Subject: Folding six-rotor airframe kits for technical colleges

Hello,

We buy equipment for a national network of technical colleges. Students will build survey drones from a bare hexacopter frame kit with folding arms, then fly them outdoors. We need 3,000 kits a year and will tender for them. This is a middle-priced product: cost counts, but a frame that breaks in its first term costs us more. Fasteners must be ISO metric, so that spares can come from anyone. A broken leg or motor mount must be replaceable with hex keys and a spanner.

Opposite motor axes are 705 mm apart, and propellers are 330 mm. Each motor weighs up to 100 g with its propeller, gives 17 N, runs at up to 8,300 rpm and is held by M3 screws on 16, 19 or 25 mm circles. At full thrust no motor may tilt by more than 1 degree.

With propellers off, the frame must fold without tools into a case measuring 900 x 350 x 380 mm inside. An arm must not fold under a 2 g side jolt, and an arm that isn't locked must be easy to see. The bare frame may weigh 850 g.

Take-off mass is 3.7 kg, including 1.5 kg of payload slung underneath, which needs 180 mm of height above the ground. The frame must survive level landings at 2 g and stand on a 15 degree slope.

It also carries:
- a four-cell pack of 14.8 V, up to 135 x 50 x 40 mm and 0.6 kg;
- a flight controller of up to 50 x 40 x 30 mm and 40 g, shielded from rotor vibration;
- a satellite antenna of up to 55 mm and 100 g, with a clear view of the sky.

Please include power distribution to six speed controllers, 60 A continuous in total, and 5 V at 2 A for the flight controller. We fly between -10 and 45 °C, often in damp weather.

Regards,
Equipment purchasing

---

**What the brief turns into**

1. **Flight loads.** Six motors give 6 × 17 = 102 N against a weight of 3.7 × 9.81 = 36 N. Full speed is 8,300 / 60 = 138 Hz. Thrust goes with speed squared, so hover is near 138 × √(36/102) = 82 Hz. The controller's mounting must resonate well below that.

2. **Ground and handling loads.** A level 2 g landing puts 36 N on each of two skids. A 2 g side jolt on a 100 g motor, 316.5 mm from its arm's pivot, gives 0.10 × 19.6 × 0.3165 = 0.62 N m. With some 0.2 N m from the arm's own mass and 0.3 N m from the rotor's torque I allow 1.1 N m.

**Folding six arms into a narrow case**

3. **Four arms fold and two stay fixed.** The arms stand 60 degrees apart, so neighbouring motors are 352.5 mm apart and 330 mm propellers clear each other by 22 mm. The fixed pair spans 781 mm over its mounts, which fits the 900 mm case. Hinges there would only add play and cost.

4. **The corner arms swing level, toward the fixed ones.** Folding down loses: from pivot to mount tip an arm is 354 mm, but its axis is only 269 mm above the ground. Each arm swings 50 degrees. A full 60 degrees would lay it parallel to the fixed arm with the axes 31 mm apart, and the mounts are 41 mm wide. At 50 degrees they clear each other by about 40 mm.

5. **A snap clip locks each folding arm.** A loose pin can be lost, and an arm without its pin can still look ready. Each folding arm has a flight clip and a stowage clip, mouths facing, whose closed backs are the end stops. The mouth is 14.8 mm on a 16 mm tube, so each jaw catches by 0.6 mm. The short lead-in leaves an arm little room to rest half caught. I estimate a hold of 3 N m against the 1.1 N m needed. The clips are acetal, because nylon loses spring when damp and warm.

**Carrying thrust into a thin hub**

6. **Two 2 mm plates, 21 mm apart, take each arm as a couple.** On a folding arm the clip takes 17 × 316.5 / 58.5 = 92 N and the pivot 75 N. On a fixed arm a slit ring, 42.5 mm from the pivot bolt, takes 127 N. A bolt through both plates draws the ring shut, so this arm has no play. A folding arm's pivot nut is set until the arm drags with 0.3 N m, which takes up play at the root.

7. **Arm tubes are carbon-epoxy, 16 mm outside and 14 mm inside.** The worst bending stress is at the ring: 17 × 274 / 166 = 28 MPa. At 70 GPa a folding arm's tube bends 1.3 mm and tilts its motor 0.4 degrees. Aluminium of the same size is about as stiff, but adds some 90 g over six arms and stays bent after a knock.

8. **Plates are quasi-isotropic carbon-epoxy sheet.** Sheet and tubes stand in the parts list under the shop's laminate heading, phenolic laminate. Orders must name the carbon-epoxy grades, because plain phenolic is much less stiff and must not fly.

9. **Each motor mount is two shells clamped round the tube.** A 3 mm peg in each shell enters a drilled hole in the tube and sets the motor's radius and tilt. The motor bolts to a 1.5 mm plate whose slots take screws on circles from 16 to 28 mm.

**Standing on a slope with a payload below**

10. **The legs lean out 21.5 degrees.** They leave the hub 56.5 mm from its centre. Upright legs there would tip at atan(56.5/282) = 11 degrees, with the centre of mass taken at the hub's top. Leaning legs set the skids 306 mm apart. The feet's centres are 236 mm apart along each skid, so the frame tips at 22 degrees or more.

11. **The legs don't fold.** The whole frame is 335 mm high and already fits the case. At the socket's lip a leg sees 36 × 88 / 166 = 19 MPa. Each leg comes off with four screws from below, into nuts pressed into the lower plate.

12. **The tray hangs 50 mm under the hub.** Bolt ends take 5 mm of that, leaving 45 mm for the pack. The payload is strapped or tied beneath, with 203 mm to the ground.

**Quiet electronics and a clear sky**

13. **The power board is also the base of the controller's mounting.** Four hollow silicone balls of 0.8 N/mm each carry the controller and its 7 g plate: √(3200 / 0.047) / 2π = 42 Hz, half the hover frequency. A separate base would add a plate and more height.

14. **The antenna has its own deck**, 50 mm above the hub. That leaves 35 mm over the controller's plate.

15. **Leads.** Motor leads run inside the tubes and leave through a window beside each pivot, where folding moves them least. The board stands on nylon spacers, since carbon conducts. Its leads drop through the upper plate's opening.

**Making 3,000 a year**

- Plates: routed from sheet, with no tooling. Inside corners have a radius of at least 1.2 mm for the cutter.
- Tubes: sawn, and all but the skids drilled. One jig drills the root and mount holes of an arm, so all motors sit at one radius.
- Clips, rings, sleeves, mount shells, sockets and tees: injection moulded. One frame uses eight clips and twelve shells, which pays for moulds. All but the clips are PA6-GF30. The parts need draft, and slits and pockets from which a core or slide can be drawn.
- Feet: moulded foam with a 9.2 mm bore that grips the 10 mm skid.
- Power board: a four-layer FR4 board, 1.6 mm thick, with its parts soldered on by reflow.
- Bought: ISO screws and nuts, heat-set inserts, pressed-in nuts, standoffs, spacers and damper balls.

**Assembly and service**

1. Press the nuts into the lower plate and screw on the tray's standoffs.
2. Bolt the tubes into their root sleeves and lay the arms on the plate.
3. Slide rings and flight clips onto the tubes, add the stowage clips, and screw all to the lower plate.
4. Fit spacers and deck standoffs to the upper plate, close the hub, draw the fixed arms' pivots tight and set the folding ones' drag.
5. Button the dampers into the board and screw it down, then fit controller plate, deck and tray.
6. Close the mount shells on the tubes and add the motor plates.
7. Assemble each leg with its skid and feet. Tighten the socket's cross bolt, then its flange screws.

Mounts and legs come off with the hub closed. The folding arms' pivot bolts lie under the power board, so changing such an arm means removing deck, controller plate and board. I accept that for a compact hub.

**Check against the brief**

- 705 mm, 330 mm propellers, motor screw circles: met.
- Case: met, 781 x 292 x 335 mm folded, in 900 x 350 x 380 mm.
- Mass: not shown. 709 g is specified, but a sum over the pieces comes nearer 770 g of the 850 g allowed, so the first frame is to be weighed.
- Take-off mass: to be weighed. With a 770 g frame and motors, pack, controller, antenna and payload at their limits, 3.61 of the 3.7 kg are used. That leaves 90 g for speed controllers and leads, which is tight: list their masses before release, and lighten the frame by any excess.
- Motor tilt: to be tested. The tube gives 0.4 degrees, and an estimated 0.2 mm of lift in the clip adds 0.2. The flex of the mount and the hub's plates comes on top and must be worked out first; past 1 degree, the mount or the plates must be thicker.
- Side jolt: to be tested, above all with a warm, worn clip. This is the joint I trust least.
- Unlocked arm easy to see, folding without tools: to be tested with students.
- Payload height: met, 203 mm against 180 mm.
- 2 g level landing: tubes met, the worst being the skid with 18 × 118 / 58 = 37 MPa, where carbon-epoxy bears hundreds; moulded sockets and tees, and the lower plate with its nuts, to be tested. Touching down on one foot puts 36 × 118 mm = 4.2 N m on a tee, beyond the brief and worth a test.
- 15 degree slope: met, 22 degrees.
- Pack, controller and antenna sizes: met, 40 mm in 45, 30 in 35, and 55 on a deck 80 wide.
- Antenna's view of the sky: met, it sits on the frame's highest plate.
- Vibration: 42 Hz vertically by calculation; sideways to be tested. A much lighter controller is shielded less. Without payload, hover is 138 × √(21.6/102) = 64 Hz and some three quarters gets through: the balls must be softer.
- 60 A, and 5 V at 2 A: the board's copper and 5 V converter aren't in the model yet; once drawn, to be tested for heating.
- -10 to 45 °C and damp: to be tested. The blackened screws rust beside carbon and must become stainless.
- ISO fasteners: met for screws and nuts, except that ISO 7380 and ISO 10511 start at M3: the board screws must become ISO 4762, the ring bolts and nuts M3, in wider holes. The inserts and pressed-in nuts have ISO metric threads, but are not ISO standard parts.
- Leg and mount repair: met.
- A term's use: not shown; clip and pivot wear is to be tested.
- Price: not costed.

design.py (build123d, millimetres) builds the pieces and their assembly, and ends with product, the parts list, where each made piece names the folder of its shop programs. Its other words: bodies: what moves as one, the first standing still; joins: how the copies of a body hold; joints: a tree, each at 0 in the pose drawn; holds_by: the pair that keeps a setting, or hand, or load; stops: copies that meet at the end of a range; followers: pushed along until they touch; order: each copy with the way it comes from, and how far; show: about six seconds of the product at work; limbs: a latch, tab or flap that bends as part of its piece; carries: the load of its use; yearly: how many are made in a year; spec: the ratings, loads, sizes and flows of such a product; tools: tool points with their payload. Part 1 of 2:

FILE: design.py
"""Folding six-arm airframe kit, 705 mm. x runs along the fixed arms, y along the skids; the front is toward -y."""
from math import cos, hypot, radians, sin, tan

from build123d import *


# ---------------------------------------------------------------- sizes
WHEELBASE = 705
ARM_ANGLES = (0, 60, 120, 180, 240, 300)
FOLD_WAYS = {60: -1, 120: 1, 240: -1, 300: 1}  # each corner arm swings toward the nearer fixed arm
FIXED_ANGLES = (0, 180)
FOLD = 50
PIVOT_R = 36
PLATE = 1.5  # all flat plates but the centre plates
HUB_PLATE = 2  # they take the arms' lift as a couple, and the legs' load
HUB_GAP = 21
DRAFT = 1
CORNER_R = 1.2  # inside corners of routed plates
M2_CLEAR, M25_CLEAR = 2.4, 2.9
M25_CLOSE, M3_CLOSE = 2.7, 3.2
INSERT_HOLE_D, INSERT_L = 3.5, 4  # the standard hole for an M2.5 heat-set insert, 0.4 under its knurl
M2_NUT, M25_NUT, M3_NUT = (4, 1.6), (5, 2), (5.5, 2.4)  # ISO 4032: across flats, height
M25_LOCK_RING, M3_LOCK_RING = (4.7, 2.75), (5.2, 4)  # ISO 10511: the ring's diameter, the nut's height
PRESS_NUT, PRESS_NUT_SHANK = (5.6, 1.5), (4.2, 1.5)  # M3 broaching nut for laminate: diameter, height
NUT_PLAY = 0.2

# Tubes
TUBE_D, TUBE_WALL = 16, 1
ARM_L, LEG_L = 270, 252.5  # on their axes
SKID_D, SKID_L = 10, 292
PIN_HOLE_D = 3.1  # for an M3 bolt or a peg that clocks a tube
SEAT_PLAY = 0.1  # a tube slips into every moulded seat but a clip's and a skid's, and screws draw the seat shut
SEAT_D = TUBE_D + SEAT_PLAY

# Centre plates: a quarter of each outline
HUB_RIM = ((98, 26), (72, 77), (24, 102.5))
HUB_NOTCH_Y, HUB_RIM_R = 91.5, 5
HUB_WINDOW = ((35, 26), (57.5, 36), (56, 48.5), (43, 48.5))
HUB_TRIANGLE = ((0, 36), (12.5, 46.5), (-12.5, 46.5))
UPPER_OPENING, UPPER_OPENING_R = ((25.5, 16), (17, 20), (0, 12)), 6  # every lead of the board drops through it, 2.5 or more clear of the edge
LOWER_OPENING, LOWER_OPENING_R = ((13, 17), (0, 13)), 3  # for the battery's lead and plug
SPARE_HOLE_D, SPARE_HOLE_Y = 3, (60, 80)

# Arm clip: x runs from the tube's axis toward the post
CLIP_W, CLIP_BACK, CLIP_TIP = 9, 22, -10
CLIP_MOUTH, CLIP_CREST, CLIP_LAND = 14.8, -2.75, 0.3  # a catch of 0.6 a jaw; the seated tube keeps each crest sprung by 0.1, with 20 N
CLIP_WRAP = 104  # the seat follows the tube so far round from its back, and then rises to the crest
CLIP_LEAD_ANGLE, CLIP_FLARE = 25, 16.1  # the tube runs free up to a short, steep lead-in
JAW_ROOT, JAW_RELIEF = 6, 1.6  # the jaws slope away from the plates, so that they can spring
CLIP_NOTCH_X, CLIP_NOTCH_D = 17, 8
CLIP_SCREWS, CLIP_HOLE_DEPTH = (9, 18), 5.2
CLIP_POCKET = (1.8, 5.8)  # cores out the post between its screws
WEB_POCKET, WEB_POCKET_X, WEB_POCKET_DEPTH = (1.8, 7.6), 10.6, 6.4  # cores out its web, from the side toward the hub
FLIGHT_CLIP_AT, STOW_CLIP_AT, RING_AT = 58.5, 67.5, 42.5  # from the pivot
RING_TIP, RING_FLAT, RING_SLIT = -11.5, 5.5, 1.2  # a fixed arm lies in a slit ring on the same post, which bears on both plates
RING_BOLT_X = 10.5  # its inner screw runs through both plates and across the slit, so it stands clear of the tube

# Root sleeve and pivot: x runs from the pivot along the arm
SLEEVE_D, SLEEVE_L, SLEEVE_SEAT = 20.4, 37, 13
NOSE_R, NOSE_ANGLE = 4.5, 20
PAD_W, PAD_L = 12, 17
WIRE_WINDOW_H, WIRE_WINDOW_END = 13.6, 11
WIRE_WAY_D = 13
SLEEVE_SLIT, SLEEVE_SLIT_FROM = 1.6, 15
SLEEVE_BOLT_AT, BOLT_BOSS_D, BOLT_GRIP = 29, 8, 20
PIVOT_D = 3.1

# Motor mount: x runs outward from the motor's axis, z from the tube's axis
MOUNT_OUTLINE = ((-37, 11), (-30, 20.5), (28, 20.5), (38, 9))
MOUNT_OPENING = ((-34.5, 10), (-28.5, 18), (26.8, 18), (35.2, 8.2))
MOUNT_TOP, MOUNT_BOTTOM, MOUNT_CORNER_R = 5.5, 3.5, 2.5
SHOULDER_H, SHOULDER_W = 9.8, 6
NOSE_TOP = 3.8
NECK_D, NECK_END = 20, -68
NECK_GAP, NECK_GAP_END = 0.3, -27  # the shells first meet at the motor screws, so that all four neck screws squeeze the tube
NECK_BAND_D, NECK_BAND_L = 21, 2.5
SPINE_W, SPINE_Z, SPINE_END = 7, 10.6, -45
NECK_FLAT, NECK_FLAT_Z = (-58, -50), 9.4
PEG_X, PEG_D, PEG_TIP_Z = -54, 3, 6.6  # a peg in each shell enters the tube, and sets the motor's radius and tilt
NECK_SCREW_X, NECK_SCREW_Y = (-64, -43), 11
NECK_BOSS_D, NECK_FLANGE_W, NECK_FLANGE_H = 6.2, 24.4, 2.8
NECK_HEAD_Z, NECK_NUT_Z, HEAD_SEAT_D = 4, 3.5, 5
NUT_BOSS_D = 7.4
RIM_DIP = (-13, 14)
TOOTH = ((27, MOUNT_BOTTOM), (30.5, 7.5), (33, 7.5), (34.8, MOUNT_BOTTOM))
FLOOR_T, FLOOR_END = 1.5, ((17, 0), (26, 13), (26, 19))
FLOOR_WINDOWS = (((-6, 1.4), (6, 1.4), (0, 10.6)), ((4.5, 13), (11, 3), (17.5, 13)), ((-4.5, 13), (-17.5, 13), (-11, 3)))
MOTOR_PLATE = ((20.5, 7), (27, 14.5), (27, 16.5), (24.5, 19))
MOTOR_PLATE_PLAY = 0.25
MOTOR_SCREW_X, MOTOR_SCREW_Y, MOTOR_BOSS_D = 22.5, 15.8, 7.6
MOTOR_HOLE_D = 8
MOTOR_SLOT, MOTOR_SLOT_W = (8, 14), 3.2  # takes M3 motor screws on 16, 19 and 25 mm

# Deck, tray and their standoffs
STANDOFF_D, STANDOFF_L = 5, 50
STANDOFF_THREAD = 6  # M3, at each end
DECK_RIM = ((40, 21), (25, 69), (15, 75))
DECK_POST = (15, 69.5)
DECK_TRIANGLE = ((16, 26), (25, 38), (17.5, 52))
STRAP_SLOT_X, STRAP_SLOT_W = 34, 3.4
DECK_STRAP_L = 42
TIE_SLOT = (9, 3)
DECK_TIES = ((23, 0), (20, 17), (20, -17))
TRAY_W, TRAY_L, TRAY_R = 80, 150, 3
TRAY_POST = (35.5, 70)
TRAY_STRAP_Y, TRAY_STRAP_L = 32.5, 48
TRAY_TIES = (*DECK_TIES, (20, 37), (20, -37), (20, 57), (20, -57))

# Power board and damped controller plate
BOARD_T, BOARD_W, BOARD_L = 1.6, 52, 73
BOARD_HOLES, BOARD_HOLE_D = 45, 2.7
BATTERY_PADS, BATTERY_HOLE_D = ((-4.4, -6.8), (4.4, -6.8)), 2.85  # amid the hub's opening, for a 12 AWG battery lead
OUTLET_X, OUTLET_Y, OUTLET_PITCH, OUTLET_HOLE_D = 20, (-11, 0, 11), 6, 2.15  # a pair of pads for each speed controller, over the opening
PACK_VOLTS, PACK_AMPS = 14.8, 60  # four cells; the board bears this for good, and twice as much in a burst of full thrust
SPACER_AF, SPACER_H, SPACER_STUD, SPACER_THREAD = 5, 5, 6, 4.5
DAMPER_FOOT_AT, DAMPER_HEAD_AT = (28, 42.5), (25.5, 40)  # in the board, and in the controller plate: the dampers lean inward
DAMPER_BALL_D, DAMPER_GAP = 10.5, 6.5  # the gap leaves 2 of travel between a strap and the board's parts
DAMPER_LIP_D, DAMPER_LIP_H = 8.6, 1
DAMPER_WALL, DAMPER_NECK_D, DAMPER_SEAT_D = 0.6, 5.5, 7  # 0.8 N/mm each: 45 g ride at 42 Hz, half the rotors' speed in hover
BOARD_EAR_R, EAR_BLEND_R, EAR_ANGLE = 6.5, 5, 50
CONTROLLER_W, CONTROLLER_L, CONTROLLER_EAR_R = 47, 71, 5.2
CONTROLLER_TRIANGLE = ((20, 10.5), (20, 23.5), (11, 16))
CONTROLLER_WINDOW = ((20, -3.5), (20, 3.5), (11.5, 7.5), (11.5, -7.5))
CONTROLLER_SLOT_Y, CONTROLLER_SLOT_L = 30, 22

# Legs
LEG_X, LEG_LEAN = 56.5, 21.5  # where the leg's axis meets the lower plate
SOCKET_D, SOCKET_L, SOCKET_BOLT_AT = 21, 23, 13
SOCKET_SLIT, SOCKET_SLIT_FROM = 1.2, 5  # right through on the outer side, up to the flange on the inner
FLANGE_X, FLANGE_W, FLANGE_T, FLANGE_R = (-16.5, 18), 35, 4.4, 3
FLANGE_SCREW_X, FLANGE_SCREW_Y = (-11, 13.5), 13.5
FLANGE_HOLE_D, FLANGE_SPREAD = 3.6, 0.2  # the outer holes lie so much further out, and line up as the cross bolt draws the slit shut
TEE_D, TEE_H, TEE_SEAT = 19.4, 25, 10.5
TEE_SLEEVE_D, TEE_L = 13.4, 40
TEE_RIDGE_W, TEE_RIDGE_H, TEE_SLIT = 4, 7.6, 1.2
TEE_CORE_D = 11
TEE_SKID_D = 9.9  # the skid springs its seat open: the leg props the slit, so the screws can take up no play here
TEE_EAR_Y, TEE_EAR_Z, TEE_EAR_D, TEE_EAR_L = 11.5, 21.8, 6.4, 10
TEE_EAR_ROOT, TEE_EAR_NUT_X = 9, 3  # the ears' width where they leave the barrel; the seat of their sunk nuts
TEE_RIB_Y = 10.8  # a rib runs down each side of the slit, from the ears to the ridge
TEE_BOLT_Z, TEE_BOLT_GRIP, TEE_BOSS_L, TEE_HEAD_SEAT_D = 7.6, 13.6, 17.4, 4.2
FOOT_D, FOOT_L, FOOT_BORE, FOOT_EDGE_R = 24, 56, 9.2, 1.5
FOOT_GROOVES, FOOT_GROOVE_W, FOOT_GROOVE_DEPTH = 3, 2.4, 1

# Heights that follow
SKID_Z = FOOT_D / 2
LEG_REACH = TEE_SEAT + LEG_L
LOWER_Z = SKID_Z + LEG_REACH * cos(radians(LEG_LEAN))  # underside of the lower plate
ARM_Z = LOWER_Z + HUB_PLATE + HUB_GAP / 2
UPPER_Z = LOWER_Z + HUB_PLATE + HUB_GAP
HUB_TOP = UPPER_Z + HUB_PLATE
DECK_Z = HUB_TOP + STANDOFF_L
TRAY_Z = LOWER_Z - STANDOFF_L - PLATE
BOARD_Z = HUB_TOP + SPACER_H
CONTROLLER_Z = BOARD_Z + BOARD_T + DAMPER_GAP
MOTOR_AT = WHEELBASE / 2 - PIVOT_R
DAMPER_LEAN = hypot(*(foot - head for foot, head in zip(DAMPER_FOOT_AT, DAMPER_HEAD_AT)))

ON_BASE = (Align.CENTER, Align.CENTER, Align.MIN)
SLOPE = tan(radians(DRAFT))


# ---------------------------------------------------------------- patterns
def corners(x, y):
    return [(x, y), (-x, y), (-x, -y), (x, -y)]


def both_sides(half):
    """A closed outline from its half on +y, given from -x to +x."""
    return [(x, -y) for x, y in half] + list(reversed(half))


def all_round(quarter):
    """A closed outline from its first quarter, given from the x axis to the y axis."""
    half = [*quarter, *((-x, y) for x, y in reversed(quarter) if x)]
    return half + [(-x, -y) for x, y in half if y]


def mirrored(points, sx, sy):
    """The same outline in another quarter, still anticlockwise."""
    return [(sx * x, sy * y) for x, y in points][:: sx * sy]


def window(points, radius=CORNER_R):
    with BuildSketch(mode=Mode.PRIVATE) as sketch:
        Polygon(*points, align=None)
        fillet(sketch.vertices(), radius)
    return sketch.sketch


def drafted(sketch, plane, height, angle=DRAFT, both=False):
    """A sketch extruded from a plane, its sides leaning in by the angle; with both, to each side of a parting line."""
    solids = []
    for region in sketch.faces():
        with BuildPart(mode=Mode.PRIVATE) as prism:
            extrude(region, amount=height, dir=(0, 0, 1))
            draft([face for face in prism.faces() if face.bounding_box().size.Z > height / 2], Plane.XY, angle)
            if both:
                mirror(about=Plane.XY)
        solids.append(prism.solid().moved(plane.location))
    return solids


def discs(points, diameter):
    with BuildSketch(mode=Mode.PRIVATE) as sketch:
        with Locations(*points):
            Circle(diameter / 2)
    return sketch.sketch


def nut_pockets(points, nut, rotation=0):
    with BuildSketch(mode=Mode.PRIVATE) as sketch:
        with Locations(*points):
            RegularPolygon((nut[0] + NUT_PLAY) / 2, 6, major_radius=False, rotation=rotation)
    return sketch.sketch


def plan(places):
    return [(place.position.X, place.position.Y) for place in places]


def root(angle):
    """On an arm's pivot, at the height of its axis, with x along the arm."""
    return Rot(0, 0, angle) * Pos(PIVOT_R, 0, ARM_Z)


FLIP = Rot(180, 0, 0)
ROOTS = [root(angle) for angle in ARM_ANGLES]
MOUNTS = [place * Pos(MOTOR_AT, 0, 0) for place in ROOTS]
# Clips 1 to 4 hold the corner arms as they fly, clips 5 to 8 hold them folded.
CLIPS = [root(a) * Pos(FLIGHT_CLIP_AT, 0, 0) * Rot(0, 0, -90 * way) for a, way in FOLD_WAYS.items()]
CLIPS += [root(a) * Rot(0, 0, way * FOLD) * Pos(STOW_CLIP_AT, 0, 0) * Rot(0, 0, 90 * way) for a, way in FOLD_WAYS.items()]
RINGS = [root(a) * Pos(RING_AT, 0, 0) * Rot(0, 0, 90 - a) for a in FIXED_ANGLES]
# Clips and rings go either way up; the cored side faces the hub.
CLIP_PLACES, RING_PLACES = ([place if Plane(place).y_dir.dot(place.position) < 0 else place * FLIP for place in places] for places in (CLIPS, RINGS))
CLIP_HOLES = [place * Pos(x, 0, 0) for place in CLIPS for x in CLIP_SCREWS] + [place * Pos(CLIP_SCREWS[1], 0, 0) for place in RINGS]
RING_BOLTS = [place * Pos(RING_BOLT_X, 0, 0) for place in RINGS]
SOCKETS = [Rot(0, 0, angle) * Pos(LEG_X, 0, LOWER_Z) for angle in (0, 180)]
LEAN = Rot(0, -LEG_LEAN, 0)
TEES = [socket * LEAN * Pos(0, 0, -LEG_REACH) for socket in SOCKETS]
FLANGE_POINTS = [(x, side * FLANGE_SCREW_Y) for x in FLANGE_SCREW_X for side in (1, -1)]
SOCKET_HOLES = [(x, side * (FLANGE_SCREW_Y + spread)) for x, spread in zip(FLANGE_SCREW_X, (0, FLANGE_SPREAD)) for side in (1, -1)]
FLANGE_HOLES = [socket * Pos(x, y, 0) for socket in SOCKETS for x, y in FLANGE_POINTS]
NECK_POINTS = [(x, side * NECK_SCREW_Y) for x in NECK_SCREW_X for side in (1, -1)]
MOTOR_POINTS = corners(MOTOR_SCREW_X, MOTOR_SCREW_Y)
BOARD_POINTS = corners(BOARD_HOLES / 2, BOARD_HOLES / 2)
DAMPERS = [Plane((x, y, BOARD_Z + BOARD_T), x_dir=(head_x - x, head_y - y, 0), z_dir=(0, 0, 1)).location
           for (x, y), (head_x, head_y) in zip(corners(*DAMPER_FOOT_AT), corners(*DAMPER_HEAD_AT))]


# ---------------------------------------------------------------- routed plates
def centre_plate_outline(opening, radius):
    (side_x, side_y), shoulder, (horn_x, horn_y) = HUB_RIM
    with BuildSketch(mode=Mode.PRIVATE) as sketch:
        with BuildLine():
            for way in (1, -1):
                rim = [(horn_x, -horn_y), (shoulder[0], -shoulder[1]), (side_x, -side_y), *HUB_RIM]
                Polyline(*((way * x, y) for x, y in rim))
                ThreePointArc((horn_x, way * horn_y), (0, way * HUB_NOTCH_Y), (-horn_x, way * horn_y))
        make_face()
        fillet(sketch.vertices(), HUB_RIM_R)
        for sx, sy in corners(1, 1):
            add(window(mirrored(HUB_WINDOW, sx, sy)), mode=Mode.SUBTRACT)
        for sy in (1, -1):
            add(window(mirrored(HUB_TRIANGLE, 1, sy)), mode=Mode.SUBTRACT)
        add(window(all_round(opening), radius), mode=Mode.SUBTRACT)
    return sketch.sketch


def make_upper_plate():
    with BuildPart() as plate:
        extrude(centre_plate_outline(UPPER_OPENING, UPPER_OPENING_R), amount=HUB_PLATE)
        with Locations(*plan(CLIP_HOLES + RING_BOLTS), *BOARD_POINTS):
            Hole(M25_CLEAR / 2)
        with Locations(*plan(ROOTS), *corners(*DECK_POST)):
            Hole(M3_CLOSE / 2)
        with Locations(*((0, way * y) for y in SPARE_HOLE_Y for way in (1, -1))):
            Hole(SPARE_HOLE_D / 2)
    return plate.part


def make_lower_plate():
    with BuildPart() as plate:
        extrude(centre_plate_outline(LOWER_OPENING, LOWER_OPENING_R), amount=HUB_PLATE)
        with Locations(*plan(CLIP_HOLES + RING_BOLTS)):
            Hole(M25_CLEAR / 2)
        with Locations(*plan(FLANGE_HOLES)):
            Hole(PRESS_NUT_SHANK[0] / 2)
        with Locations(*plan(ROOTS), *corners(*TRAY_POST)):
            Hole(M3_CLOSE / 2)
        with Locations((0, SPARE_HOLE_Y[0]), (0, -SPARE_HOLE_Y[0])):
            Hole(SPARE_HOLE_D / 2)
    return plate.part


def make_antenna_deck():
    with BuildPart() as deck:
        with BuildSketch():
            add(window(all_round(DECK_RIM), HUB_RIM_R))
            for sx, sy in corners(1, 1):
                add(window(mirrored(DECK_TRIANGLE, sx, sy)), mode=Mode.SUBTRACT)
            with Locations((STRAP_SLOT_X, 0), (-STRAP_SLOT_X, 0)):
                RectangleRounded(STRAP_SLOT_W, DECK_STRAP_L, CORNER_R, mode=Mode.SUBTRACT)
            with Locations(*((way * x, y) for x, y in DECK_TIES for way in (1, -1))):
                RectangleRounded(*TIE_SLOT, CORNER_R, mode=Mode.SUBTRACT)
        extrude(amount=PLATE)
        with Locations(*corners(*DECK_POST)):
            Hole(M3_CLOSE / 2)
    return deck.part


def make_battery_tray():
    with BuildPart() as tray:
        with BuildSketch():
            RectangleRounded(TRAY_W, TRAY_L, TRAY_R)
            with Locations(*corners(STRAP_SLOT_X, TRAY_STRAP_Y)):
                RectangleRounded(STRAP_SLOT_W, TRAY_STRAP_L, CORNER_R, mode=Mode.SUBTRACT)
            with Locations(*((way * x, y) for x, y in TRAY_TIES for way in (1, -1))):
                RectangleRounded(*TIE_SLOT, CORNER_R, mode=Mode.SUBTRACT)
        extrude(amount=PLATE)
        with Locations(*corners(*TRAY_POST)):
            Hole(M3_CLOSE / 2)
    return tray.part


def eared_outline(width, length, ear_r, ear_at):
    """A rectangle with an ear on each corner's diagonal, for a damper."""
    reach = 3 * ear_r
    with BuildSketch(mode=Mode.PRIVATE) as sketch:
        Rectangle(width, length)
        for sx, sy in corners(1, 1):
            with Locations((sx * (ear_at[0] - reach * cos(radians(EAR_ANGLE)) / 2), sy * (ear_at[1] - reach * sin(radians(EAR_ANGLE)) / 2))):
                SlotCenterToCenter(reach, 2 * ear_r, rotation=EAR_ANGLE * sx * sy)
        roots = [v for v in sketch.vertices() if abs(abs(v.X) - width / 2) < 1e-4 or abs(abs(v.Y) - length / 2) < 1e-4]
        fillet(roots, EAR_BLEND_R)
        with Locations(*corners(*ear_at)):
            Circle(DAMPER_NECK_D / 2, mode=Mode.SUBTRACT)
    return sketch.sketch


def make_controller_plate():
    with BuildPart() as plate:
        with BuildSketch():
            add(eared_outline(CONTROLLER_W, CONTROLLER_L, CONTROLLER_EAR_R, DAMPER_HEAD_AT))
            for sx, sy in corners(1, 1):
                add(window(mirrored(CONTROLLER_TRIANGLE, sx, sy)), mode=Mode.SUBTRACT)
            for sx in (1, -1):
                add(window(mirrored(CONTROLLER_WINDOW, sx, 1)), mode=Mode.SUBTRACT)
            with Locations((0, CONTROLLER_SLOT_Y), (0, -CONTROLLER_SLOT_Y)):
                RectangleRounded(CONTROLLER_SLOT_L, TIE_SLOT[1], CORNER_R, mode=Mode.SUBTRACT)
        extrude(amount=PLATE)
    return plate.part


def board_outline():
    return eared_outline(BOARD_W, BOARD_L, BOARD_EAR_R, DAMPER_FOOT_AT)


def make_power_board():
    with BuildPart() as board:
        extrude(board_outline(), amount=BOARD_T)
        with Locations(*BOARD_POINTS):
            Hole(BOARD_HOLE_D / 2)
        with Locations(*BATTERY_PADS):
            Hole(BATTERY_HOLE_D / 2)
        with Locations(*((x, y + end * OUTLET_PITCH / 2) for x in (OUTLET_X, -OUTLET_X) for y in OUTLET_Y for end in (1, -1))):
            Hole(OUTLET_HOLE_D / 2)
    return board.part


def make_motor_plate():
    with BuildPart() as plate:
        with BuildSketch():
            add(window(all_round(MOTOR_PLATE), 2))
            Circle(MOTOR_HOLE_D / 2, mode=Mode.SUBTRACT)
            with PolarLocations(sum(MOTOR_SLOT) / 2, 4, start_angle=45):
                SlotCenterToCenter(MOTOR_SLOT[1] - MOTOR_SLOT[0], MOTOR_SLOT_W, mode=Mode.SUBTRACT)
        extrude(amount=PLATE)
        with Locations(*MOTOR_POINTS):
            Hole(M25_CLEAR / 2)
    return plate.part


# ---------------------------------------------------------------- tubes, along z from 0
def tube(diameter, length, holes=()):
    """holes: the height and the direction of each cross hole."""
    with BuildPart() as piece:
        with BuildSketch():
            Circle(diameter / 2)
            Circle(diameter / 2 - TUBE_WALL, mode=Mode.SUBTRACT)
        extrude(amount=length)
        for height, direction in holes:
            with Locations(Plane((0, 0, height), z_dir=direction)):
                Cylinder(PIN_HOLE_D / 2, 2 * diameter, mode=Mode.SUBTRACT)
    return piece.part


ARM_HOLES = ((SLEEVE_BOLT_AT - SLEEVE_SEAT, (0, 1, 0)), (MOTOR_AT + PEG_X - SLEEVE_SEAT, (1, 0, 0)))  # for the root's bolt and the mount's pegs
LEG_HOLES = ((LEG_L - SOCKET_BOLT_AT, (0, 1, 0)),)


def make_arm_tube():
    return tube(TUBE_D, ARM_L, ARM_HOLES)


def make_leg_tube():
    # Its mitred top runs through the socket, and stands on the lower plate
    with BuildPart() as leg:
        add(tube(TUBE_D, LEG_L + TUBE_D, LEG_HOLES))
        split(bisect_by=Plane(Pos(0, 0, LEG_L) * Rot(0, LEG_LEAN, 0)), keep=Keep.BOTTOM)
    return leg.part


def make_skid_tube():
    return tube(SKID_D, SKID_L)


# ---------------------------------------------------------------- mouldings
def post_cores(inserts, pocket_x):
    """The insert holes and the pocket between the screws, from a post's upper face."""
    floor = Plane.XY.offset(HUB_GAP / 2 - CLIP_HOLE_DEPTH)
    with BuildSketch(mode=Mode.PRIVATE) as pocket:
        with Locations((pocket_x, 0)):
            RectangleRounded(*CLIP_POCKET, 0.6)
    with BuildPart(mode=Mode.PRIVATE) as cores:
        extrude(floor * discs([(x, 0) for x in inserts], INSERT_HOLE_D), amount=CLIP_HOLE_DEPTH + 1)
        add(drafted(pocket.sketch, floor, CLIP_HOLE_DEPTH + 1, -DRAFT))
    return cores.part


def clip_cores():
    return post_cores(CLIP_SCREWS, sum(CLIP_SCREWS) / 2)


def ring_cores():
    """With the bolt's hole, down to the slit."""
    with BuildPart(mode=Mode.PRIVATE) as cores:
        add(post_cores(CLIP_SCREWS[1:], (RING_BOLT_X + M25_CLOSE / 2 + CLIP_SCREWS[1] - INSERT_HOLE_D / 2) / 2))
        with Locations((RING_BOLT_X, 0, RING_SLIT / 2)):
            Cylinder(M25_CLOSE / 2, HUB_GAP / 2, align=ON_BASE)
    return cores.part


def clip_web_core():
    with BuildSketch(mode=Mode.PRIVATE) as pocket:
        with Locations((WEB_POCKET_X, 0)):
            RectangleRounded(*WEB_POCKET, 0.6)
    floor = Plane((0, CLIP_W / 2 - WEB_POCKET_DEPTH, 0), x_dir=(1, 0, 0), z_dir=(0, 1, 0))
    return drafted(pocket.sketch, floor, WEB_POCKET_DEPTH + 1, -DRAFT)[0]


def clip_post(skyline, opening, cores):
    """A post between the plates, with its notch and cores. The tube lies along y, in the opening."""
    top, half = HUB_GAP / 2, CLIP_NOTCH_D / 2
    with BuildPart(mode=Mode.PRIVATE) as post:
        with BuildSketch(Plane.XZ):
            Polygon(*both_sides([*skyline, (CLIP_BACK + 1, top)]), align=None)
        extrude(amount=CLIP_W / 2, both=True)
        add(drafted(opening, Plane.XZ, CLIP_W / 2, -DRAFT / 2, both=True), mode=Mode.SUBTRACT)
        with BuildSketch(mode=Mode.PRIVATE) as notch:
            with Locations((CLIP_NOTCH_X, 0)):
                Circle(half)
            Polygon(*both_sides([(CLIP_NOTCH_X, half), (CLIP_BACK - 1, half), (CLIP_BACK, half + 1), (CLIP_BACK, top + 1), (CLIP_BACK + 2, top + 1)]), align=None)
        add(drafted(notch.sketch, Plane.XZ, CLIP_W / 2, -DRAFT, both=True), mode=Mode.SUBTRACT)
        with Locations(Rot(), FLIP):
            add(cores, mode=Mode.SUBTRACT)
    return post.part


def make_arm_clip():
    """The tube wedges the jaws apart and settles behind their crests, which keep it against the back of the seat. The jaws are drawn unsprung."""
    top, seat, mouth = HUB_GAP / 2, TUBE_D / 2, CLIP_MOUTH / 2
    wrap_x, wrap_z = seat * cos(radians(CLIP_WRAP)), seat * sin(radians(CLIP_WRAP))
    land = CLIP_CREST - CLIP_LAND
    flare = land - (CLIP_FLARE / 2 - mouth) / tan(radians(CLIP_LEAD_ANGLE))
    jaw = [(CLIP_TIP - 2, top), (CLIP_TIP, top), (CLIP_TIP, CLIP_FLARE / 2), (flare, CLIP_FLARE / 2), (land, mouth), (CLIP_CREST, mouth), (wrap_x, wrap_z)]
    with BuildSketch(mode=Mode.PRIVATE) as opening:
        with BuildLine():
            Polyline(*reversed(jaw), *((x, -z) for x, z in jaw))
            ThreePointArc((wrap_x, -wrap_z), (seat, 0), (wrap_x, wrap_z))
        make_face()
    with BuildPart() as clip:
        add(clip_post([(CLIP_TIP - 1, top - JAW_RELIEF), (JAW_ROOT, top)], opening.sketch, clip_cores()))
        add(clip_web_core(), mode=Mode.SUBTRACT)
    return clip.part


def make_arm_ring():
    """It slides on from the tube's outer end. Its post is slit from the bore to the notch, and the bolt draws it shut."""
    top = HUB_GAP / 2
    with BuildSketch() as opening:
        Circle(SEAT_D / 2)
        Rectangle(CLIP_NOTCH_X, RING_SLIT, align=(Align.MIN, Align.CENTER))
        Polygon(*both_sides([(RING_TIP - 2, top + 1), (1 - RING_FLAT, top + 1), (RING_TIP, RING_FLAT)]), align=None)
    return clip_post([(RING_TIP - 1, top)], opening.sketch, ring_cores())


def bolt_bosses(plane):
    """Two round seats for a cross bolt, on the plane's normal."""
    return drafted(discs([(0, 0)], BOLT_BOSS_D), plane, BOLT_GRIP / 2, 2 * DRAFT, both=True)


def bolt_spot_faces(plane):
    """They level the barrel's crown with those seats."""
    return [drafted(discs([(0, 0)], BOLT_BOSS_D - 1), side.offset(BOLT_GRIP / 2), 2, -2 * DRAFT)[0] for side in (plane, -plane)]


def make_root_sleeve():
    """Its cross bolt pins the tube and draws the slit shut. The pivot bolt presses both plates on its nose, so that it has no play.
    Motor leads leave through the window behind the nose."""
    top, flank = HUB_GAP / 2, radians(NOSE_ANGLE)
    touch = (-NOSE_R * sin(flank), NOSE_R * cos(flank))

    def flank_at(y):
        return touch[0] + (y - touch[1]) / tan(flank), y

    bolt = Plane.XZ.shift_origin((SLEEVE_BOLT_AT, 0, 0))
    with BuildPart() as sleeve:
        with BuildSketch(Plane.YZ.offset(NOSE_R)):
            Circle(SLEEVE_D / 2)
        extrude(amount=SLEEVE_L - NOSE_R)
        with BuildSketch():
            Polygon(*both_sides([touch, flank_at(SLEEVE_D), (2 * SLEEVE_L, SLEEVE_D)]), align=None)
        extrude(amount=top, both=True, mode=Mode.INTERSECT)
        with BuildSketch():
            Circle(NOSE_R)
            Polygon(*both_sides([touch, flank_at(PAD_W / 2), (PAD_L - 4, PAD_W / 2), (PAD_L, PAD_W / 2 - 3)]), align=None)
        extrude(amount=top, both=True)
        add(bolt_bosses(bolt))
        add(bolt_spot_faces(bolt), mode=Mode.SUBTRACT)
        with BuildSketch(mode=Mode.PRIVATE) as wire_window:
            RectangleRounded(2 * WIRE_WINDOW_END, WIRE_WINDOW_H, 1)
        add(drafted(wire_window.sketch, Plane.XZ, SLEEVE_D / 2, -DRAFT, both=True), mode=Mode.SUBTRACT)
        Cylinder(NOSE_R, HUB_GAP)
        add(sleeve_bore(), mode=Mode.SUBTRACT)
        Cylinder(PIVOT_D / 2, HUB_GAP, mode=Mode.SUBTRACT)
        with Locations(bolt):
            Cylinder(PIN_HOLE_D / 2, 2 * BOLT_GRIP, mode=Mode.SUBTRACT)
    return sleeve.part


def sleeve_bore():
    """The tube's seat with its lead-in, the wire way behind it, and the slit."""
    seat, way, lead = SEAT_D / 2, WIRE_WAY_D / 2, 0.5
    with BuildPart(mode=Mode.PRIVATE) as bore:
        with BuildSketch():
            Polygon((WIRE_WINDOW_END - 1, 0), (SLEEVE_L, 0), (SLEEVE_L, seat + lead), (SLEEVE_L - lead, seat), (SLEEVE_SEAT, seat), (SLEEVE_SEAT, way), (WIRE_WINDOW_END - 1, way - 0.1), align=None)
        revolve(axis=Axis.X)
        with BuildSketch():
            Polygon(*both_sides([(SLEEVE_SLIT_FROM, SLEEVE_SLIT / 2), (SLEEVE_L, SLEEVE_SLIT / 2 + (SLEEVE_L - SLEEVE_SLIT_FROM) * SLOPE)]), align=None)
        extrude(amount=HUB_GAP / 2, both=True)
    return bore.part


def mount_room():
    """The opening in a mount shell, drafted for a core that enters from the joint face."""
    return drafted(window(both_sides(MOUNT_OPENING), 1), Plane.XY, SHOULDER_H + 1)[0]


def mount_seat():
    """The half bore for the tube, and the gap that lets the neck screws squeeze it."""
    with BuildPart(mode=Mode.PRIVATE) as seat:
        with BuildSketch(Plane.YZ.offset(NECK_END - 1)):
            Circle(SEAT_D / 2)
        extrude(amount=MOUNT_OPENING[0][0] + 2 - NECK_END)
        with Locations((NECK_GAP_END, 0, 0)):
            Box(NECK_GAP_END + 1 - NECK_END, 2 * MOUNT_OUTLINE[1][1] + 2, 2 * NECK_GAP, align=(Align.MAX, Align.CENTER, Align.CENTER))
    return seat.part


def mount_peg():
    """It hangs from the crown of the half bore, with a lead-in."""
    with BuildPart(mode=Mode.PRIVATE) as peg:
        with Locations((PEG_X, 0, PEG_TIP_Z)):
            Cylinder(PEG_D / 2, NECK_FLAT_Z - 0.5 - PEG_TIP_Z, align=ON_BASE)
        chamfer(peg.edges().sort_by(Axis.Z)[0], 0.3)
    return peg.part


def mount_blank(side_h, skyline, boss_d, boss_h):
    """What both shells share, still solid and standing on their joint face: frame, shoulder, and the half neck with its band, notched spine and bosses."""
    half, high = MOUNT_OUTLINE[1][1] + 1, NECK_D
    with BuildPart(mode=Mode.PRIVATE) as shell:
        add(drafted(window(both_sides(MOUNT_OUTLINE), MOUNT_CORNER_R), Plane.XY, SHOULDER_H))
        with BuildSketch(Plane.YZ):
            Polygon((half, side_h), (half, high), (SHOULDER_W, high), (SHOULDER_W, SHOULDER_H), (MOUNT_OPENING[1][1] - 1, side_h), align=None)
            mirror(about=Plane.YZ)
        extrude(amount=-NECK_END, both=True, mode=Mode.SUBTRACT)
        with BuildSketch():
            band = NECK_END + NECK_BAND_L
            neck = [(NECK_END, NECK_BAND_D / 2), (band, NECK_BAND_D / 2), (band + 0.5, NECK_D / 2), (NECK_SCREW_X[1], NECK_D / 2), (MOUNT_OPENING[0][0] + 1, SHOULDER_H - 0.1)]
            Polygon((NECK_END, 0), (neck[-1][0], 0), *reversed(neck), align=None)
        revolve(axis=Axis.X, revolution_arc=180)
        with BuildSketch(mode=Mode.PRIVATE) as spine:
            Polygon(*both_sides([(NECK_END + 1, SPINE_W / 2), (SPINE_END, SPINE_W / 2)]), align=None)
        add(drafted(spine.sketch, Plane.XY.offset(SEAT_D / 2), SPINE_Z - SEAT_D / 2, 10 * DRAFT))
        with BuildSketch(mode=Mode.PRIVATE) as flange:
            with Locations((sum(NECK_SCREW_X) / 2, 0)):
                Rectangle(NECK_SCREW_X[1] - NECK_SCREW_X[0], NECK_FLANGE_W)
        add(drafted(flange.sketch, Plane.XY, NECK_FLANGE_H))
        add(drafted(discs(NECK_POINTS, boss_d), Plane.XY, boss_h))
        with BuildSketch(Plane.XZ):
            flat_from, flat_to = NECK_FLAT
            Polygon((NECK_END - 1, -1), (NECK_END, -1), (NECK_END + high * SLOPE * 2, high), (NECK_END - 1, high), align=None)
            Polygon((flat_from, NECK_FLAT_Z), (flat_to, NECK_FLAT_Z), (flat_to + 1, high), (flat_from - 1, high), align=None)
            Polygon(*skyline, (skyline[-1][0], high), (skyline[0][0], high), align=None)
        extrude(amount=half, both=True, mode=Mode.SUBTRACT)
    return shell.part


def upper_shell_blank():
    nose, seat_z = MOUNT_OUTLINE[-1][0], MOUNT_TOP - PLATE
    skyline = [(MOUNT_OUTLINE[1][0] - 3, SHOULDER_H + 1), (MOUNT_OPENING[1][0] + 2, MOUNT_TOP), (RIM_DIP[0] - 1, MOUNT_TOP), (RIM_DIP[0], seat_z),
               (RIM_DIP[1], seat_z), (RIM_DIP[1] + 1, MOUNT_TOP), (MOUNT_OUTLINE[2][0] + 2, MOUNT_TOP), (nose + 1, NOSE_TOP)]
    return mount_blank(MOUNT_TOP, skyline, NECK_BOSS_D, NECK_HEAD_Z)


def lower_shell_blank():
    nose = MOUNT_OUTLINE[-1][0]
    skyline = [(MOUNT_OPENING[0][0] + 1, SHOULDER_H + 1), (MOUNT_OPENING[1][0] + 2.5, MOUNT_BOTTOM), *TOOTH, (nose + 1, MOUNT_BOTTOM - 1)]
    return mount_blank(MOUNT_TOP, skyline, NUT_BOSS_D, NECK_NUT_Z + M25_NUT[1])


def make_mount_upper_shell():
    seat_z = MOUNT_TOP - PLATE
    with BuildPart() as shell:
        add(upper_shell_blank())
        add([mount_room(), mount_seat()], mode=Mode.SUBTRACT)
        add(mount_peg())
        add(drafted(discs(MOTOR_POINTS, MOTOR_BOSS_D - 1), Plane.XY, seat_z, -DRAFT))
        with BuildSketch(mode=Mode.PRIVATE) as rebate:  # the motor plate lies flush in it
            Polygon(*all_round([(x + MOTOR_PLATE_PLAY, y + MOTOR_PLATE_PLAY) for x, y in MOTOR_PLATE[2:]]), align=None)
        add(drafted(rebate.sketch, Plane.XY.offset(seat_z), SHOULDER_H, -DRAFT), mode=Mode.SUBTRACT)
        add(drafted(discs(NECK_POINTS, HEAD_SEAT_D), Plane.XY.offset(NECK_HEAD_Z), SHOULDER_H, -DRAFT), mode=Mode.SUBTRACT)
        with Locations(*NECK_POINTS, *MOTOR_POINTS):
            Cylinder(M25_CLEAR / 2, 2 * NECK_D, mode=Mode.SUBTRACT)
    return shell.part


def make_mount_lower_shell():
    """Drawn on its joint face and fitted upside down: lattice floor, nut pockets and two bumper teeth."""
    with BuildPart() as shell:
        add(lower_shell_blank())
        add([mount_room(), mount_seat()], mode=Mode.SUBTRACT)
        add(mount_peg())
        with BuildSketch(Plane.XY.offset(MOUNT_BOTTOM)):
            Polygon(*all_round(FLOOR_END), align=None)
            for points in FLOOR_WINDOWS:
                for sy in (1, -1):
                    add(window(mirrored(points, 1, sy), 0.6), mode=Mode.SUBTRACT)
        extrude(amount=-FLOOR_T)
        add(drafted(discs(MOTOR_POINTS, MOTOR_BOSS_D), Plane.XY, MOUNT_BOTTOM, -DRAFT))
        for points, level in ((MOTOR_POINTS, MOUNT_BOTTOM - M25_NUT[1]), (NECK_POINTS, NECK_NUT_Z)):
            add(drafted(nut_pockets(points, M25_NUT), Plane.XY.offset(level), SHOULDER_H, -DRAFT), mode=Mode.SUBTRACT)
        with Locations(*NECK_POINTS, *MOTOR_POINTS):
            Cylinder(M25_CLEAR / 2, 2 * NECK_D, mode=Mode.SUBTRACT)
    return shell.part


def socket_bore():
    """The leg's seat with its lead-in, right through the flange, and the slit that the cross bolt draws shut."""
    seat, lead, top = SEAT_D / 2, 0.5, 2 * FLANGE_T
    with BuildPart(mode=Mode.PRIVATE) as bore:
        with BuildSketch(Plane(LEAN * Plane.XZ.location)):
            Polygon((0, -SOCKET_L), (seat + lead, -SOCKET_L), (seat, lead - SOCKET_L), (seat, top), (0, top), align=None)
        revolve(axis=Axis.Z.located(LEAN))
        for end, reach in ((top, FLANGE_X[1] + 1), (-SOCKET_SLIT_FROM, -SOCKET_D / 2)):
            narrow, wide = (SOCKET_SLIT / 2 + (top - z) * SLOPE / 2 for z in (end, -SOCKET_L))
            with BuildSketch(Plane(LEAN * Plane.YZ.location)):
                Polygon((-wide, -SOCKET_L), (wide, -SOCKET_L), (narrow, end), (-narrow, end), align=None)
            extrude(amount=reach)
    return bore.part


def moulded_socket():
    """Its flange bears on the lower plate at z = 0; the barrel leans outward."""
    bolt = Plane(LEAN * Pos(0, 0, -SOCKET_BOLT_AT) * Plane.XZ.location)
    with BuildPart() as socket:
        with BuildSketch(mode=Mode.PRIVATE) as flange:
            (inner, outer), skew = FLANGE_X, FLANGE_T * tan(radians(LEG_LEAN))  # its inner edge leans with the leg
            Polygon((inner + skew, -FLANGE_T), (outer, -FLANGE_T), (outer, FLANGE_T), (inner - skew, FLANGE_T), align=None)
        add(drafted(flange.sketch, Plane.XZ, FLANGE_W / 2, both=True))
        fillet([e for e in socket.edges() if abs(e.center().Z) < 0.1 and abs(e.center().Y) > FLANGE_W / 2 - 0.1], FLANGE_R)
        with BuildSketch(Plane(LEAN * Pos(0, 0, -SOCKET_L))):
            Circle(SOCKET_D / 2)
        extrude(amount=SOCKET_L + 2 * FLANGE_T)
        add(bolt_bosses(bolt))
        add(bolt_spot_faces(bolt), mode=Mode.SUBTRACT)
        split(bisect_by=Plane.XY, keep=Keep.BOTTOM)
        add(socket_bore(), mode=Mode.SUBTRACT)
        with Locations(bolt):
            Cylinder(PIN_HOLE_D / 2, 2 * BOLT_GRIP, mode=Mode.SUBTRACT)
    return socket.part


def make_leg_socket():
    with BuildPart() as socket:
        add(moulded_socket())
        with Locations(*SOCKET_HOLES):
            Hole(FLANGE_HOLE_D / 2, FLANGE_T + 0.5)
    return socket.part


def tee_leg_bore():
    """The leg's seat with its lead-in, the core below it, and the slit."""
    seat, core, lead = SEAT_D / 2, TEE_CORE_D / 2, 0.5
    with BuildPart(mode=Mode.PRIVATE) as bore:
        with BuildSketch(Plane.XZ):
            Polygon((0, 0), (SKID_D / 2 - 1, 0), (core, TEE_SEAT), (seat, TEE_SEAT), (seat, TEE_H - lead), (seat + lead, TEE_H), (0, TEE_H), align=None)
        revolve(axis=Axis.Z)
        with BuildSketch(Plane.XZ):
            wide = TEE_SLIT / 2 + TEE_H * SLOPE / 2
            Polygon((-TEE_SLIT / 2, 0), (TEE_SLIT / 2, 0), (wide, TEE_H), (-wide, TEE_H), align=None)
        extrude(amount=TEE_L / 2, both=True)
    return bore.part


def tee_skid_bore():
    """The half of the skid's seat that lies on +y, with its lead-in."""
    seat, lead, end = TEE_SKID_D / 2, 0.5, TEE_L / 2
    with BuildPart(mode=Mode.PRIVATE) as bore:
        with BuildSketch():
            Polygon((0, 0), (seat, 0), (seat, end - lead), (seat + lead, end), (0, end), align=None)
        revolve(axis=Axis.Y)
    return bore.part


def make_skid_tee():
    """The skid lies along y, the leg along z. It is slit down to the skid, so that three screws clamp both."""
    ears = [(way * TEE_EAR_Y, TEE_EAR_Z) for way in (1, -1)]
    with BuildPart() as tee:
        Cylinder(TEE_D / 2, TEE_H, align=ON_BASE)
        with BuildSketch(Plane.XZ):
            Polygon((TEE_SLEEVE_D / 2 - 0.6, 0), (TEE_D, 0), (TEE_D, TEE_SEAT), (TEE_D / 2 + 0.2, TEE_SEAT), align=None)
            mirror(about=Plane.YZ)
        extrude(amount=TEE_D, both=True, mode=Mode.SUBTRACT)
        with BuildSketch(Plane.XZ):
            Circle(TEE_SLEEVE_D / 2)
            Trapezoid(TEE_RIDGE_W + 1, TEE_RIDGE_H, 86, align=(Align.CENTER, Align.MIN))
        extrude(amount=TEE_L / 2, both=True)
        with BuildSketch(mode=Mode.PRIVATE) as rib:
            Rectangle(2 * TEE_RIB_Y, TEE_EAR_Z, align=(Align.CENTER, Align.MIN))
        add(drafted(rib.sketch, Plane.YZ, TEE_RIDGE_W / 2, both=True))
        with BuildSketch(mode=Mode.PRIVATE) as lugs:
            with Locations((0, TEE_EAR_Z)):
                SlotCenterToCenter(2 * TEE_EAR_Y, TEE_EAR_D)
            root_y, root_z = SEAT_D / 2, TEE_H - TEE_EAR_ROOT - 1
            Polygon((-root_y, root_z), (root_y, root_z), (TEE_EAR_Y + 1, TEE_EAR_Z - 2), (-TEE_EAR_Y - 1, TEE_EAR_Z - 2), align=None)
        add(drafted(lugs.sketch, Plane.YZ, TEE_EAR_L / 2, both=True))
        add(drafted(discs([(0, TEE_BOLT_Z)], TEE_EAR_D), Plane.YZ, TEE_BOSS_L / 2, both=True))
        add(drafted(discs([(0, TEE_BOLT_Z)], TEE_HEAD_SEAT_D), Plane.YZ.offset(TEE_BOLT_GRIP / 2), TEE_D / 2, -DRAFT), mode=Mode.SUBTRACT)
        inward = Plane(Rot(0, 0, 180) * Plane.YZ.location)
        add(drafted(nut_pockets([(0, TEE_BOLT_Z)], M2_NUT), inward.offset(TEE_BOLT_GRIP / 2), TEE_D / 2, -DRAFT), mode=Mode.SUBTRACT)
        add(drafted(nut_pockets(ears, M2_NUT, 90), inward.offset(TEE_EAR_NUT_X), TEE_D / 2, -DRAFT), mode=Mode.SUBTRACT)
        add(tee_leg_bore(), mode=Mode.SUBTRACT)
        with Locations(Rot(), FLIP):
            add(tee_skid_bore(), mode=Mode.SUBTRACT)
        with BuildSketch(Plane.YZ):
            with Locations(*ears, (0, TEE_BOLT_Z)):
                Circle(M2_CLEAR / 2)
        extrude(amount=TEE_D, both=True, mode=Mode.SUBTRACT)
    return tee.part


def make_foam_foot():
    """Along z from 0. Its bore is smaller than the skid, so that it grips."""
    pitch = FOOT_L / (FOOT_GROOVES + 1)
    with BuildPart() as foot:
        with BuildSketch(Plane.XZ) as section:
            with Locations((FOOT_BORE / 2, 0)):
                Rectangle((FOOT_D - FOOT_BORE) / 2, FOOT_L, align=Align.MIN)
            fillet(section.vertices().group_by(Axis.X)[-1], FOOT_EDGE_R)
            with Locations(*((FOOT_D / 2 - FOOT_GROOVE_DEPTH + FOOT_GROOVE_W / 2, pitch * (k + 1)) for k in range(FOOT_GROOVES))):
                Circle(FOOT_GROOVE_W / 2, mode=Mode.SUBTRACT)
        revolve(axis=Axis.Z)
    return foot.part


# ---------------------------------------------------------------- bought parts
def make_damper_ball():
    """A thin silicone bulb, as fitted: z = 0 is the board's top face, and it leans toward +x. It is hollow up to the skin of its cap,
    so that each tapered lip folds in and buttons through its hole."""
    neck, lip, seat, wall = DAMPER_NECK_D / 2, DAMPER_LIP_D / 2, DAMPER_SEAT_D / 2, DAMPER_WALL
    bore, bulge = neck - wall, DAMPER_BALL_D / 2 - seat
    with BuildPart() as damper:
        for skin, mode in ((0, Mode.ADD), (wall, Mode.SUBTRACT)):
            for share in (k / 6 for k in range(7)):
                rise = bulge * 4 * share * (1 - share)
                slope = bulge * 4 * (1 - 2 * share) / DAMPER_GAP
                with BuildSketch(Plane((share * DAMPER_LEAN, 0, share * DAMPER_GAP))):
                    Circle(seat + rise - skin * hypot(1, slope))
            loft(mode=mode)
        for plane, sheet, closed in ((Plane((0, 0, 0), x_dir=(1, 0, 0), z_dir=(0, 1, 0)), BOARD_T, False), (Plane.XZ.shift_origin((DAMPER_LEAN, 0, DAMPER_GAP)), PLATE, True)):
            end = sheet + DAMPER_LIP_H
            inside = [(0, end), (0, end - wall), (bore, end - wall)] if closed else [(bore, end)]
            with BuildSketch(plane):
                Polygon((bore, -wall / 2), (seat - wall / 2, -wall / 2), (seat - wall / 2, 0), (neck, 0), (neck, sheet), (lip, sheet), (lip, sheet + wall / 2), (lip - wall, end), *inside, align=None)
            revolve(axis=Axis(plane.origin, (0, 0, 1)))
    return damper.part


def make_standoff():
    """Round aluminium, M3 female at both ends; along z from 0."""
    with BuildPart() as post:
        Cylinder(STANDOFF_D / 2, STANDOFF_L, align=ON_BASE)
        with Locations(Pos(0, 0, STANDOFF_L), FLIP):
            Hole(3 / 2, STANDOFF_THREAD)
    return post.part

def hex_socket(screw, across, depth):
    with BuildPart(mode=Mode.PRIVATE) as piece:
        add(screw)
        with BuildSketch(Plane.XY.offset(screw.bounding_box().max.Z)):
            RegularPolygon(across / 2, 6, major_radius=False)
        extrude(amount=-depth, mode=Mode.SUBTRACT)
    return piece.part


def cap_screw(d, length):
    """ISO 4762"""
    head, key = {2: (3.8, 1.5), 2.5: (4.5, 2), 3: (5.5, 2.5)}[d]
    with BuildPart() as screw:
        with BuildSketch(Plane.XZ):
            Polygon((0, -length), (0.38 * d, -length), (d / 2, 0.12 * d - length), (d / 2, 0), (head / 2, 0), (head / 2, 0.9 * d), (head / 2 - 0.1 * d, d), (0, d), align=None)
        revolve(axis=Axis.Z)
    return hex_socket(screw.part, key, 0.55 * d)


def button_screw(d, length):
    """ISO 7380"""
    head, high, key = {2.5: (4.7, 1.4, 1.5), 3: (5.7, 1.65, 2)}[d]
    with BuildPart() as screw:
        with BuildSketch(Plane.XZ):
            with BuildLine():
                Polyline((0.22 * head, high), (0, high), (0, -length), (0.38 * d, -length), (d / 2, 0.12 * d - length), (d / 2, 0), (head / 2, 0), (head / 2, 0.15 * high))
                RadiusArc((head / 2, 0.15 * high), (0.22 * head, high), -0.6 * head)
            make_face()
        revolve(axis=Axis.Z)
    return hex_socket(screw.part, key, 0.6 * high)


def pan_screw(d, length):
    """ISO 7045"""
    head, high, recess = {3: (5.6, 2.4, 3)}[d]
    with BuildPart() as screw:
        with BuildSketch(Plane.XZ):
            with BuildLine():
                Polyline((0.29 * head, high), (0, high), (0, -length), (0.38 * d, -length), (d / 2, 0.12 * d - length), (d / 2, 0), (head / 2, 0), (head / 2, 0.45 * high))
                RadiusArc((head / 2, 0.45 * high), (0.29 * head, high), -0.4 * head)
            make_face()
        revolve(axis=Axis.Z)
        with BuildSketch(Plane.XY.offset(high)):
            Rectangle(recess, recess / 4)
            Rectangle(recess / 4, recess)
        extrude(amount=-0.6 * high, mode=Mode.SUBTRACT)
    return screw.part


def hex_nut(d, size):
    """ISO 4032"""
    with BuildPart() as nut:
        with BuildSketch():
            RegularPolygon(size[0] / 2, 6, major_radius=False)
            Circle(d / 2, mode=Mode.SUBTRACT)
        extrude(amount=size[1])
    return nut.part


def lock_nut(d, size, ring):
    """ISO 10511: it keeps its setting on a bolt that isn't drawn hard."""
    with BuildPart() as nut:
        add(hex_nut(d, size))
        with BuildSketch():
            Circle(ring[0] / 2)
            Circle(d / 2, mode=Mode.SUBTRACT)
        extrude(amount=ring[1])
        chamfer(nut.edges().group_by(Axis.Z)[-1].sort_by(SortBy.RADIUS)[-1], 0.4)
    return nut.part


def make_press_nut():
    """It stands on z = 0. The knurl of its shank cuts into the hole's wall, and is drawn at the hole's size"""
    with BuildPart() as nut:
        Cylinder(PRESS_NUT[0] / 2, PRESS_NUT[1], align=ON_BASE)
        Cylinder(PRESS_NUT_SHANK[0] / 2, PRESS_NUT_SHANK[1], align=(Align.CENTER, Align.CENTER, Align.MAX))
        Hole(3 / 2)
    return nut.part


def make_insert():
    """Its knurl, 3.9 across, melts into the hole's wall, and is drawn at the hole's size"""
    with BuildPart() as insert:
        with BuildSketch():
            Circle(INSERT_HOLE_D / 2)
            Circle(2.5 / 2, mode=Mode.SUBTRACT)
        extrude(amount=-INSERT_L)
    return insert.part


def make_board_spacer():
    """Nylon, M2.5 male and female."""
    with BuildPart() as spacer:
        with BuildSketch():
            RegularPolygon(SPACER_AF / 2, 6, major_radius=False)
        extrude(amount=SPACER_H)
        Cylinder(2.5 / 2, SPACER_STUD, align=(Align.CENTER, Align.CENTER, Align.MAX))
        with Locations((0, 0, SPACER_H)):
            Hole(2.5 / 2, SPACER_THREAD)
    return spacer.part


if __name__ == "__main__":
    upper_plate, lower_plate, antenna_deck, battery_tray = make_upper_plate(), make_lower_plate(), make_antenna_deck(), make_battery_tray()
    controller_plate, power_board, motor_plate = make_controller_plate(), make_power_board(), make_motor_plate()
    arm_tube, leg_tube, skid_tube = make_arm_tube(), make_leg_tube(), make_skid_tube()
    standoff, root_sleeve = make_standoff(), make_root_sleeve()
    arm_clip, arm_ring = make_arm_clip(), make_arm_ring()
    mount_upper_shell, mount_lower_shell = make_mount_upper_shell(), make_mount_lower_shell()
    leg_socket, skid_tee, foam_foot, damper_ball = make_leg_socket(), make_skid_tee(), make_foam_foot(), make_damper_ball()
    insert, press_nut, board_spacer = make_insert(), make_press_nut(), make_board_spacer()
    hub_screw, mount_screw, cross_bolt, ear_screw, tee_screw = cap_screw(2.5, 6), cap_screw(2.5, 10), cap_screw(3, 25), cap_screw(2, 10), cap_screw(2, 16)
    post_screw, socket_screw, board_screw = button_screw(3, 6), button_screw(3, 8), button_screw(2.5, 5)
    pivot_bolt, ring_bolt = pan_screw(3, 30), cap_screw(2.5, 30)
    m2_nut, m25_nut = hex_nut(2, M2_NUT), hex_nut(2.5, M25_NUT)
    m25_lock_nut, m3_lock_nut = lock_nut(2.5, M25_NUT, M25_LOCK_RING), lock_nut(3, M3_NUT, M3_LOCK_RING)

    ALONG_X, ALONG_Y, AGAINST_Y = Rot(0, 90, 0), Rot(-90, 0, 0), Rot(90, 0, 0)
    faces = (Rot(), FLIP)  # upward, then downward
    on_hub, under_hub = hub_faces = [face * Pos(0, 0, HUB_GAP / 2 + HUB_PLATE) for face in faces]
    under_flange = FLIP * Pos(0, 0, FLANGE_T - FLANGE_SCREW_Y * SLOPE)
    cross_bolts = [place * Pos(SLEEVE_BOLT_AT, 0, 0) for place in ROOTS] + [socket * LEAN * Pos(0, 0, -SOCKET_BOLT_AT) for socket in SOCKETS]
    # Each standoff's foot, and the plates under and over it
    posts = [(x, y, HUB_TOP, HUB_PLATE, PLATE) for x, y in corners(*DECK_POST)] + [(x, y, LOWER_Z - STANDOFF_L, PLATE, HUB_PLATE) for x, y in corners(*TRAY_POST)]
    post_heads = [Pos(x, y, z + STANDOFF_L + over) for x, y, z, _, over in posts] + [Pos(x, y, z - under) * FLIP for x, y, z, under, _ in posts]
    mount_heads = [*((x, y, NECK_HEAD_Z) for x, y in NECK_POINTS), *((x, y, MOUNT_TOP) for x, y in MOTOR_POINTS)]
    mount_nuts = [*((x, y, -NECK_NUT_Z - M25_NUT[1]) for x, y in NECK_POINTS), *((x, y, -MOUNT_BOTTOM) for x, y in MOTOR_POINTS)]
    ears = [tee * Pos(0, way * TEE_EAR_Y, TEE_EAR_Z) * ALONG_X for tee in TEES for way in (1, -1)]
    tee_bolts = [tee * Pos(0, 0, TEE_BOLT_Z) * ALONG_X for tee in TEES]
    tee_nuts = [ear * FLIP * Pos(0, 0, TEE_EAR_NUT_X) for ear in ears] + [bolt * FLIP * Pos(0, 0, TEE_BOLT_GRIP / 2) * Rot(0, 0, 90) for bolt in tee_bolts]

    assembly = Compound(children=[
        Pos(0, 0, LOWER_Z) * lower_plate,  # Lower plate-1
        Pos(0, 0, UPPER_Z) * upper_plate,  # Upper plate-1
        Pos(0, 0, DECK_Z) * antenna_deck,  # Antenna deck-1
        Pos(0, 0, TRAY_Z) * battery_tray,  # Battery tray-1
        Pos(0, 0, BOARD_Z) * power_board,  # Power board-1
        Pos(0, 0, CONTROLLER_Z) * controller_plate,  # Controller plate-1
        *[place * damper_ball for place in DAMPERS],  # Damper ball
        *[Pos(x, y, HUB_TOP) * board_spacer for x, y in BOARD_POINTS],  # Board spacer
        *[Pos(x, y, UPPER_Z - M25_NUT[1]) * m25_nut for x, y in BOARD_POINTS],  # Spacer nut
        *[Pos(x, y, BOARD_Z + BOARD_T) * board_screw for x, y in BOARD_POINTS],  # Board screw
        *[Pos(x, y, z) * standoff for x, y, z, *_ in posts],  # Standoff
        *[place * post_screw for place in post_heads],  # Standoff screw
        *[place * arm_clip for place in CLIP_PLACES],  # Arm clip
        *[place * arm_ring for place in RING_PLACES],  # Arm ring
        *[place * face * Pos(0, 0, HUB_GAP / 2) * insert for face in faces for place in CLIP_HOLES],  # Clip insert
        *[place * face * hub_screw for face in hub_faces for place in CLIP_HOLES],  # Clip screw
        *[place * on_hub * ring_bolt for place in RING_BOLTS],  # Ring bolt
        *[place * under_hub * m25_lock_nut for place in RING_BOLTS],  # Ring nut
        *[place * on_hub * pivot_bolt for place in ROOTS],  # Pivot bolt
        *[place * under_hub * m3_lock_nut for place in ROOTS],  # Pivot nut
        *[place * root_sleeve for place in ROOTS],  # Root sleeve
        *[place * Pos(SLEEVE_SEAT, 0, 0) * ALONG_X * arm_tube for place in ROOTS],  # Arm tube
        *[place * AGAINST_Y * Pos(0, 0, BOLT_GRIP / 2) * cross_bolt for place in cross_bolts],  # Cross bolt
        *[place * ALONG_Y * Pos(0, 0, BOLT_GRIP / 2) * m3_lock_nut for place in cross_bolts],  # Cross bolt nut
        *[place * mount_upper_shell for place in MOUNTS],  # Mount upper shell
        *[place * FLIP * mount_lower_shell for place in MOUNTS],  # Mount lower shell
        *[place * Pos(0, 0, MOUNT_TOP - PLATE) * motor_plate for place in MOUNTS],  # Motor plate
        *[place * Pos(*head) * mount_screw for place in MOUNTS for head in mount_heads],  # Mount screw
        *[place * Pos(*nut) * m25_nut for place in MOUNTS for nut in mount_nuts],  # Mount nut
        *[place * leg_socket for place in SOCKETS],  # Leg socket
        *[place * Pos(0, 0, HUB_PLATE) * press_nut for place in FLANGE_HOLES],  # Socket nut
        *[place * under_flange * socket_screw for place in FLANGE_HOLES],  # Socket screw
        *[place * Pos(0, 0, TEE_SEAT) * leg_tube for place in TEES],  # Leg tube
        *[place * skid_tee for place in TEES],  # Skid tee
        *[place * Pos(0, 0, TEE_EAR_L / 2) * ear_screw for place in ears],  # Tee ear screw
        *[place * Pos(0, 0, TEE_BOLT_GRIP / 2) * tee_screw for place in tee_bolts],  # Tee screw
        *[place * m2_nut for place in tee_nuts],  # Tee nut
        *[place * ALONG_Y * Pos(0, 0, -SKID_L / 2) * skid_tube for place in TEES],  # Skid tube
        *[place * end * Pos(0, 0, SKID_L / 2 - FOOT_L) * foam_foot for place in TEES for end in (ALONG_Y, AGAINST_Y)],  # Foam foot
    ])


# ---------------------------------------------------------------- product
def copies(name, first, last=None):
    return [f"{name}-{n}" for n in range(first, (last or first) + 1)]


def point(place, x=0, y=0, z=0):
    return [round(v, 3) for v in (place * Pos(x, y, z)).position]


def way(place, x=0, y=0, z=0):
    return [round(v, 5) for v in (place * Pos(x, y, z)).position - place.position]


def put(names, direction=None, travel=30):
    return {"put": names, "from": direction, "travel": travel} if direction else {"put": names}


def made(material, finish, **more):
    return {"material": material, "finish": finish, **more}


UP, DOWN = [0, 0, 1], [0, 0, -1]
# Plates and tubes are cut from this carbon stock, as their programs and process sheets order. It carries the 17 N of a rotor with 1.3 of bend in the arm.
CARBON_SHEET = "3K twill carbon-epoxy sheet, hot-pressed prepreg, quasi-isotropic 0/90/45/-45, matt, 45 GPa and 500 MPa in bending at least"
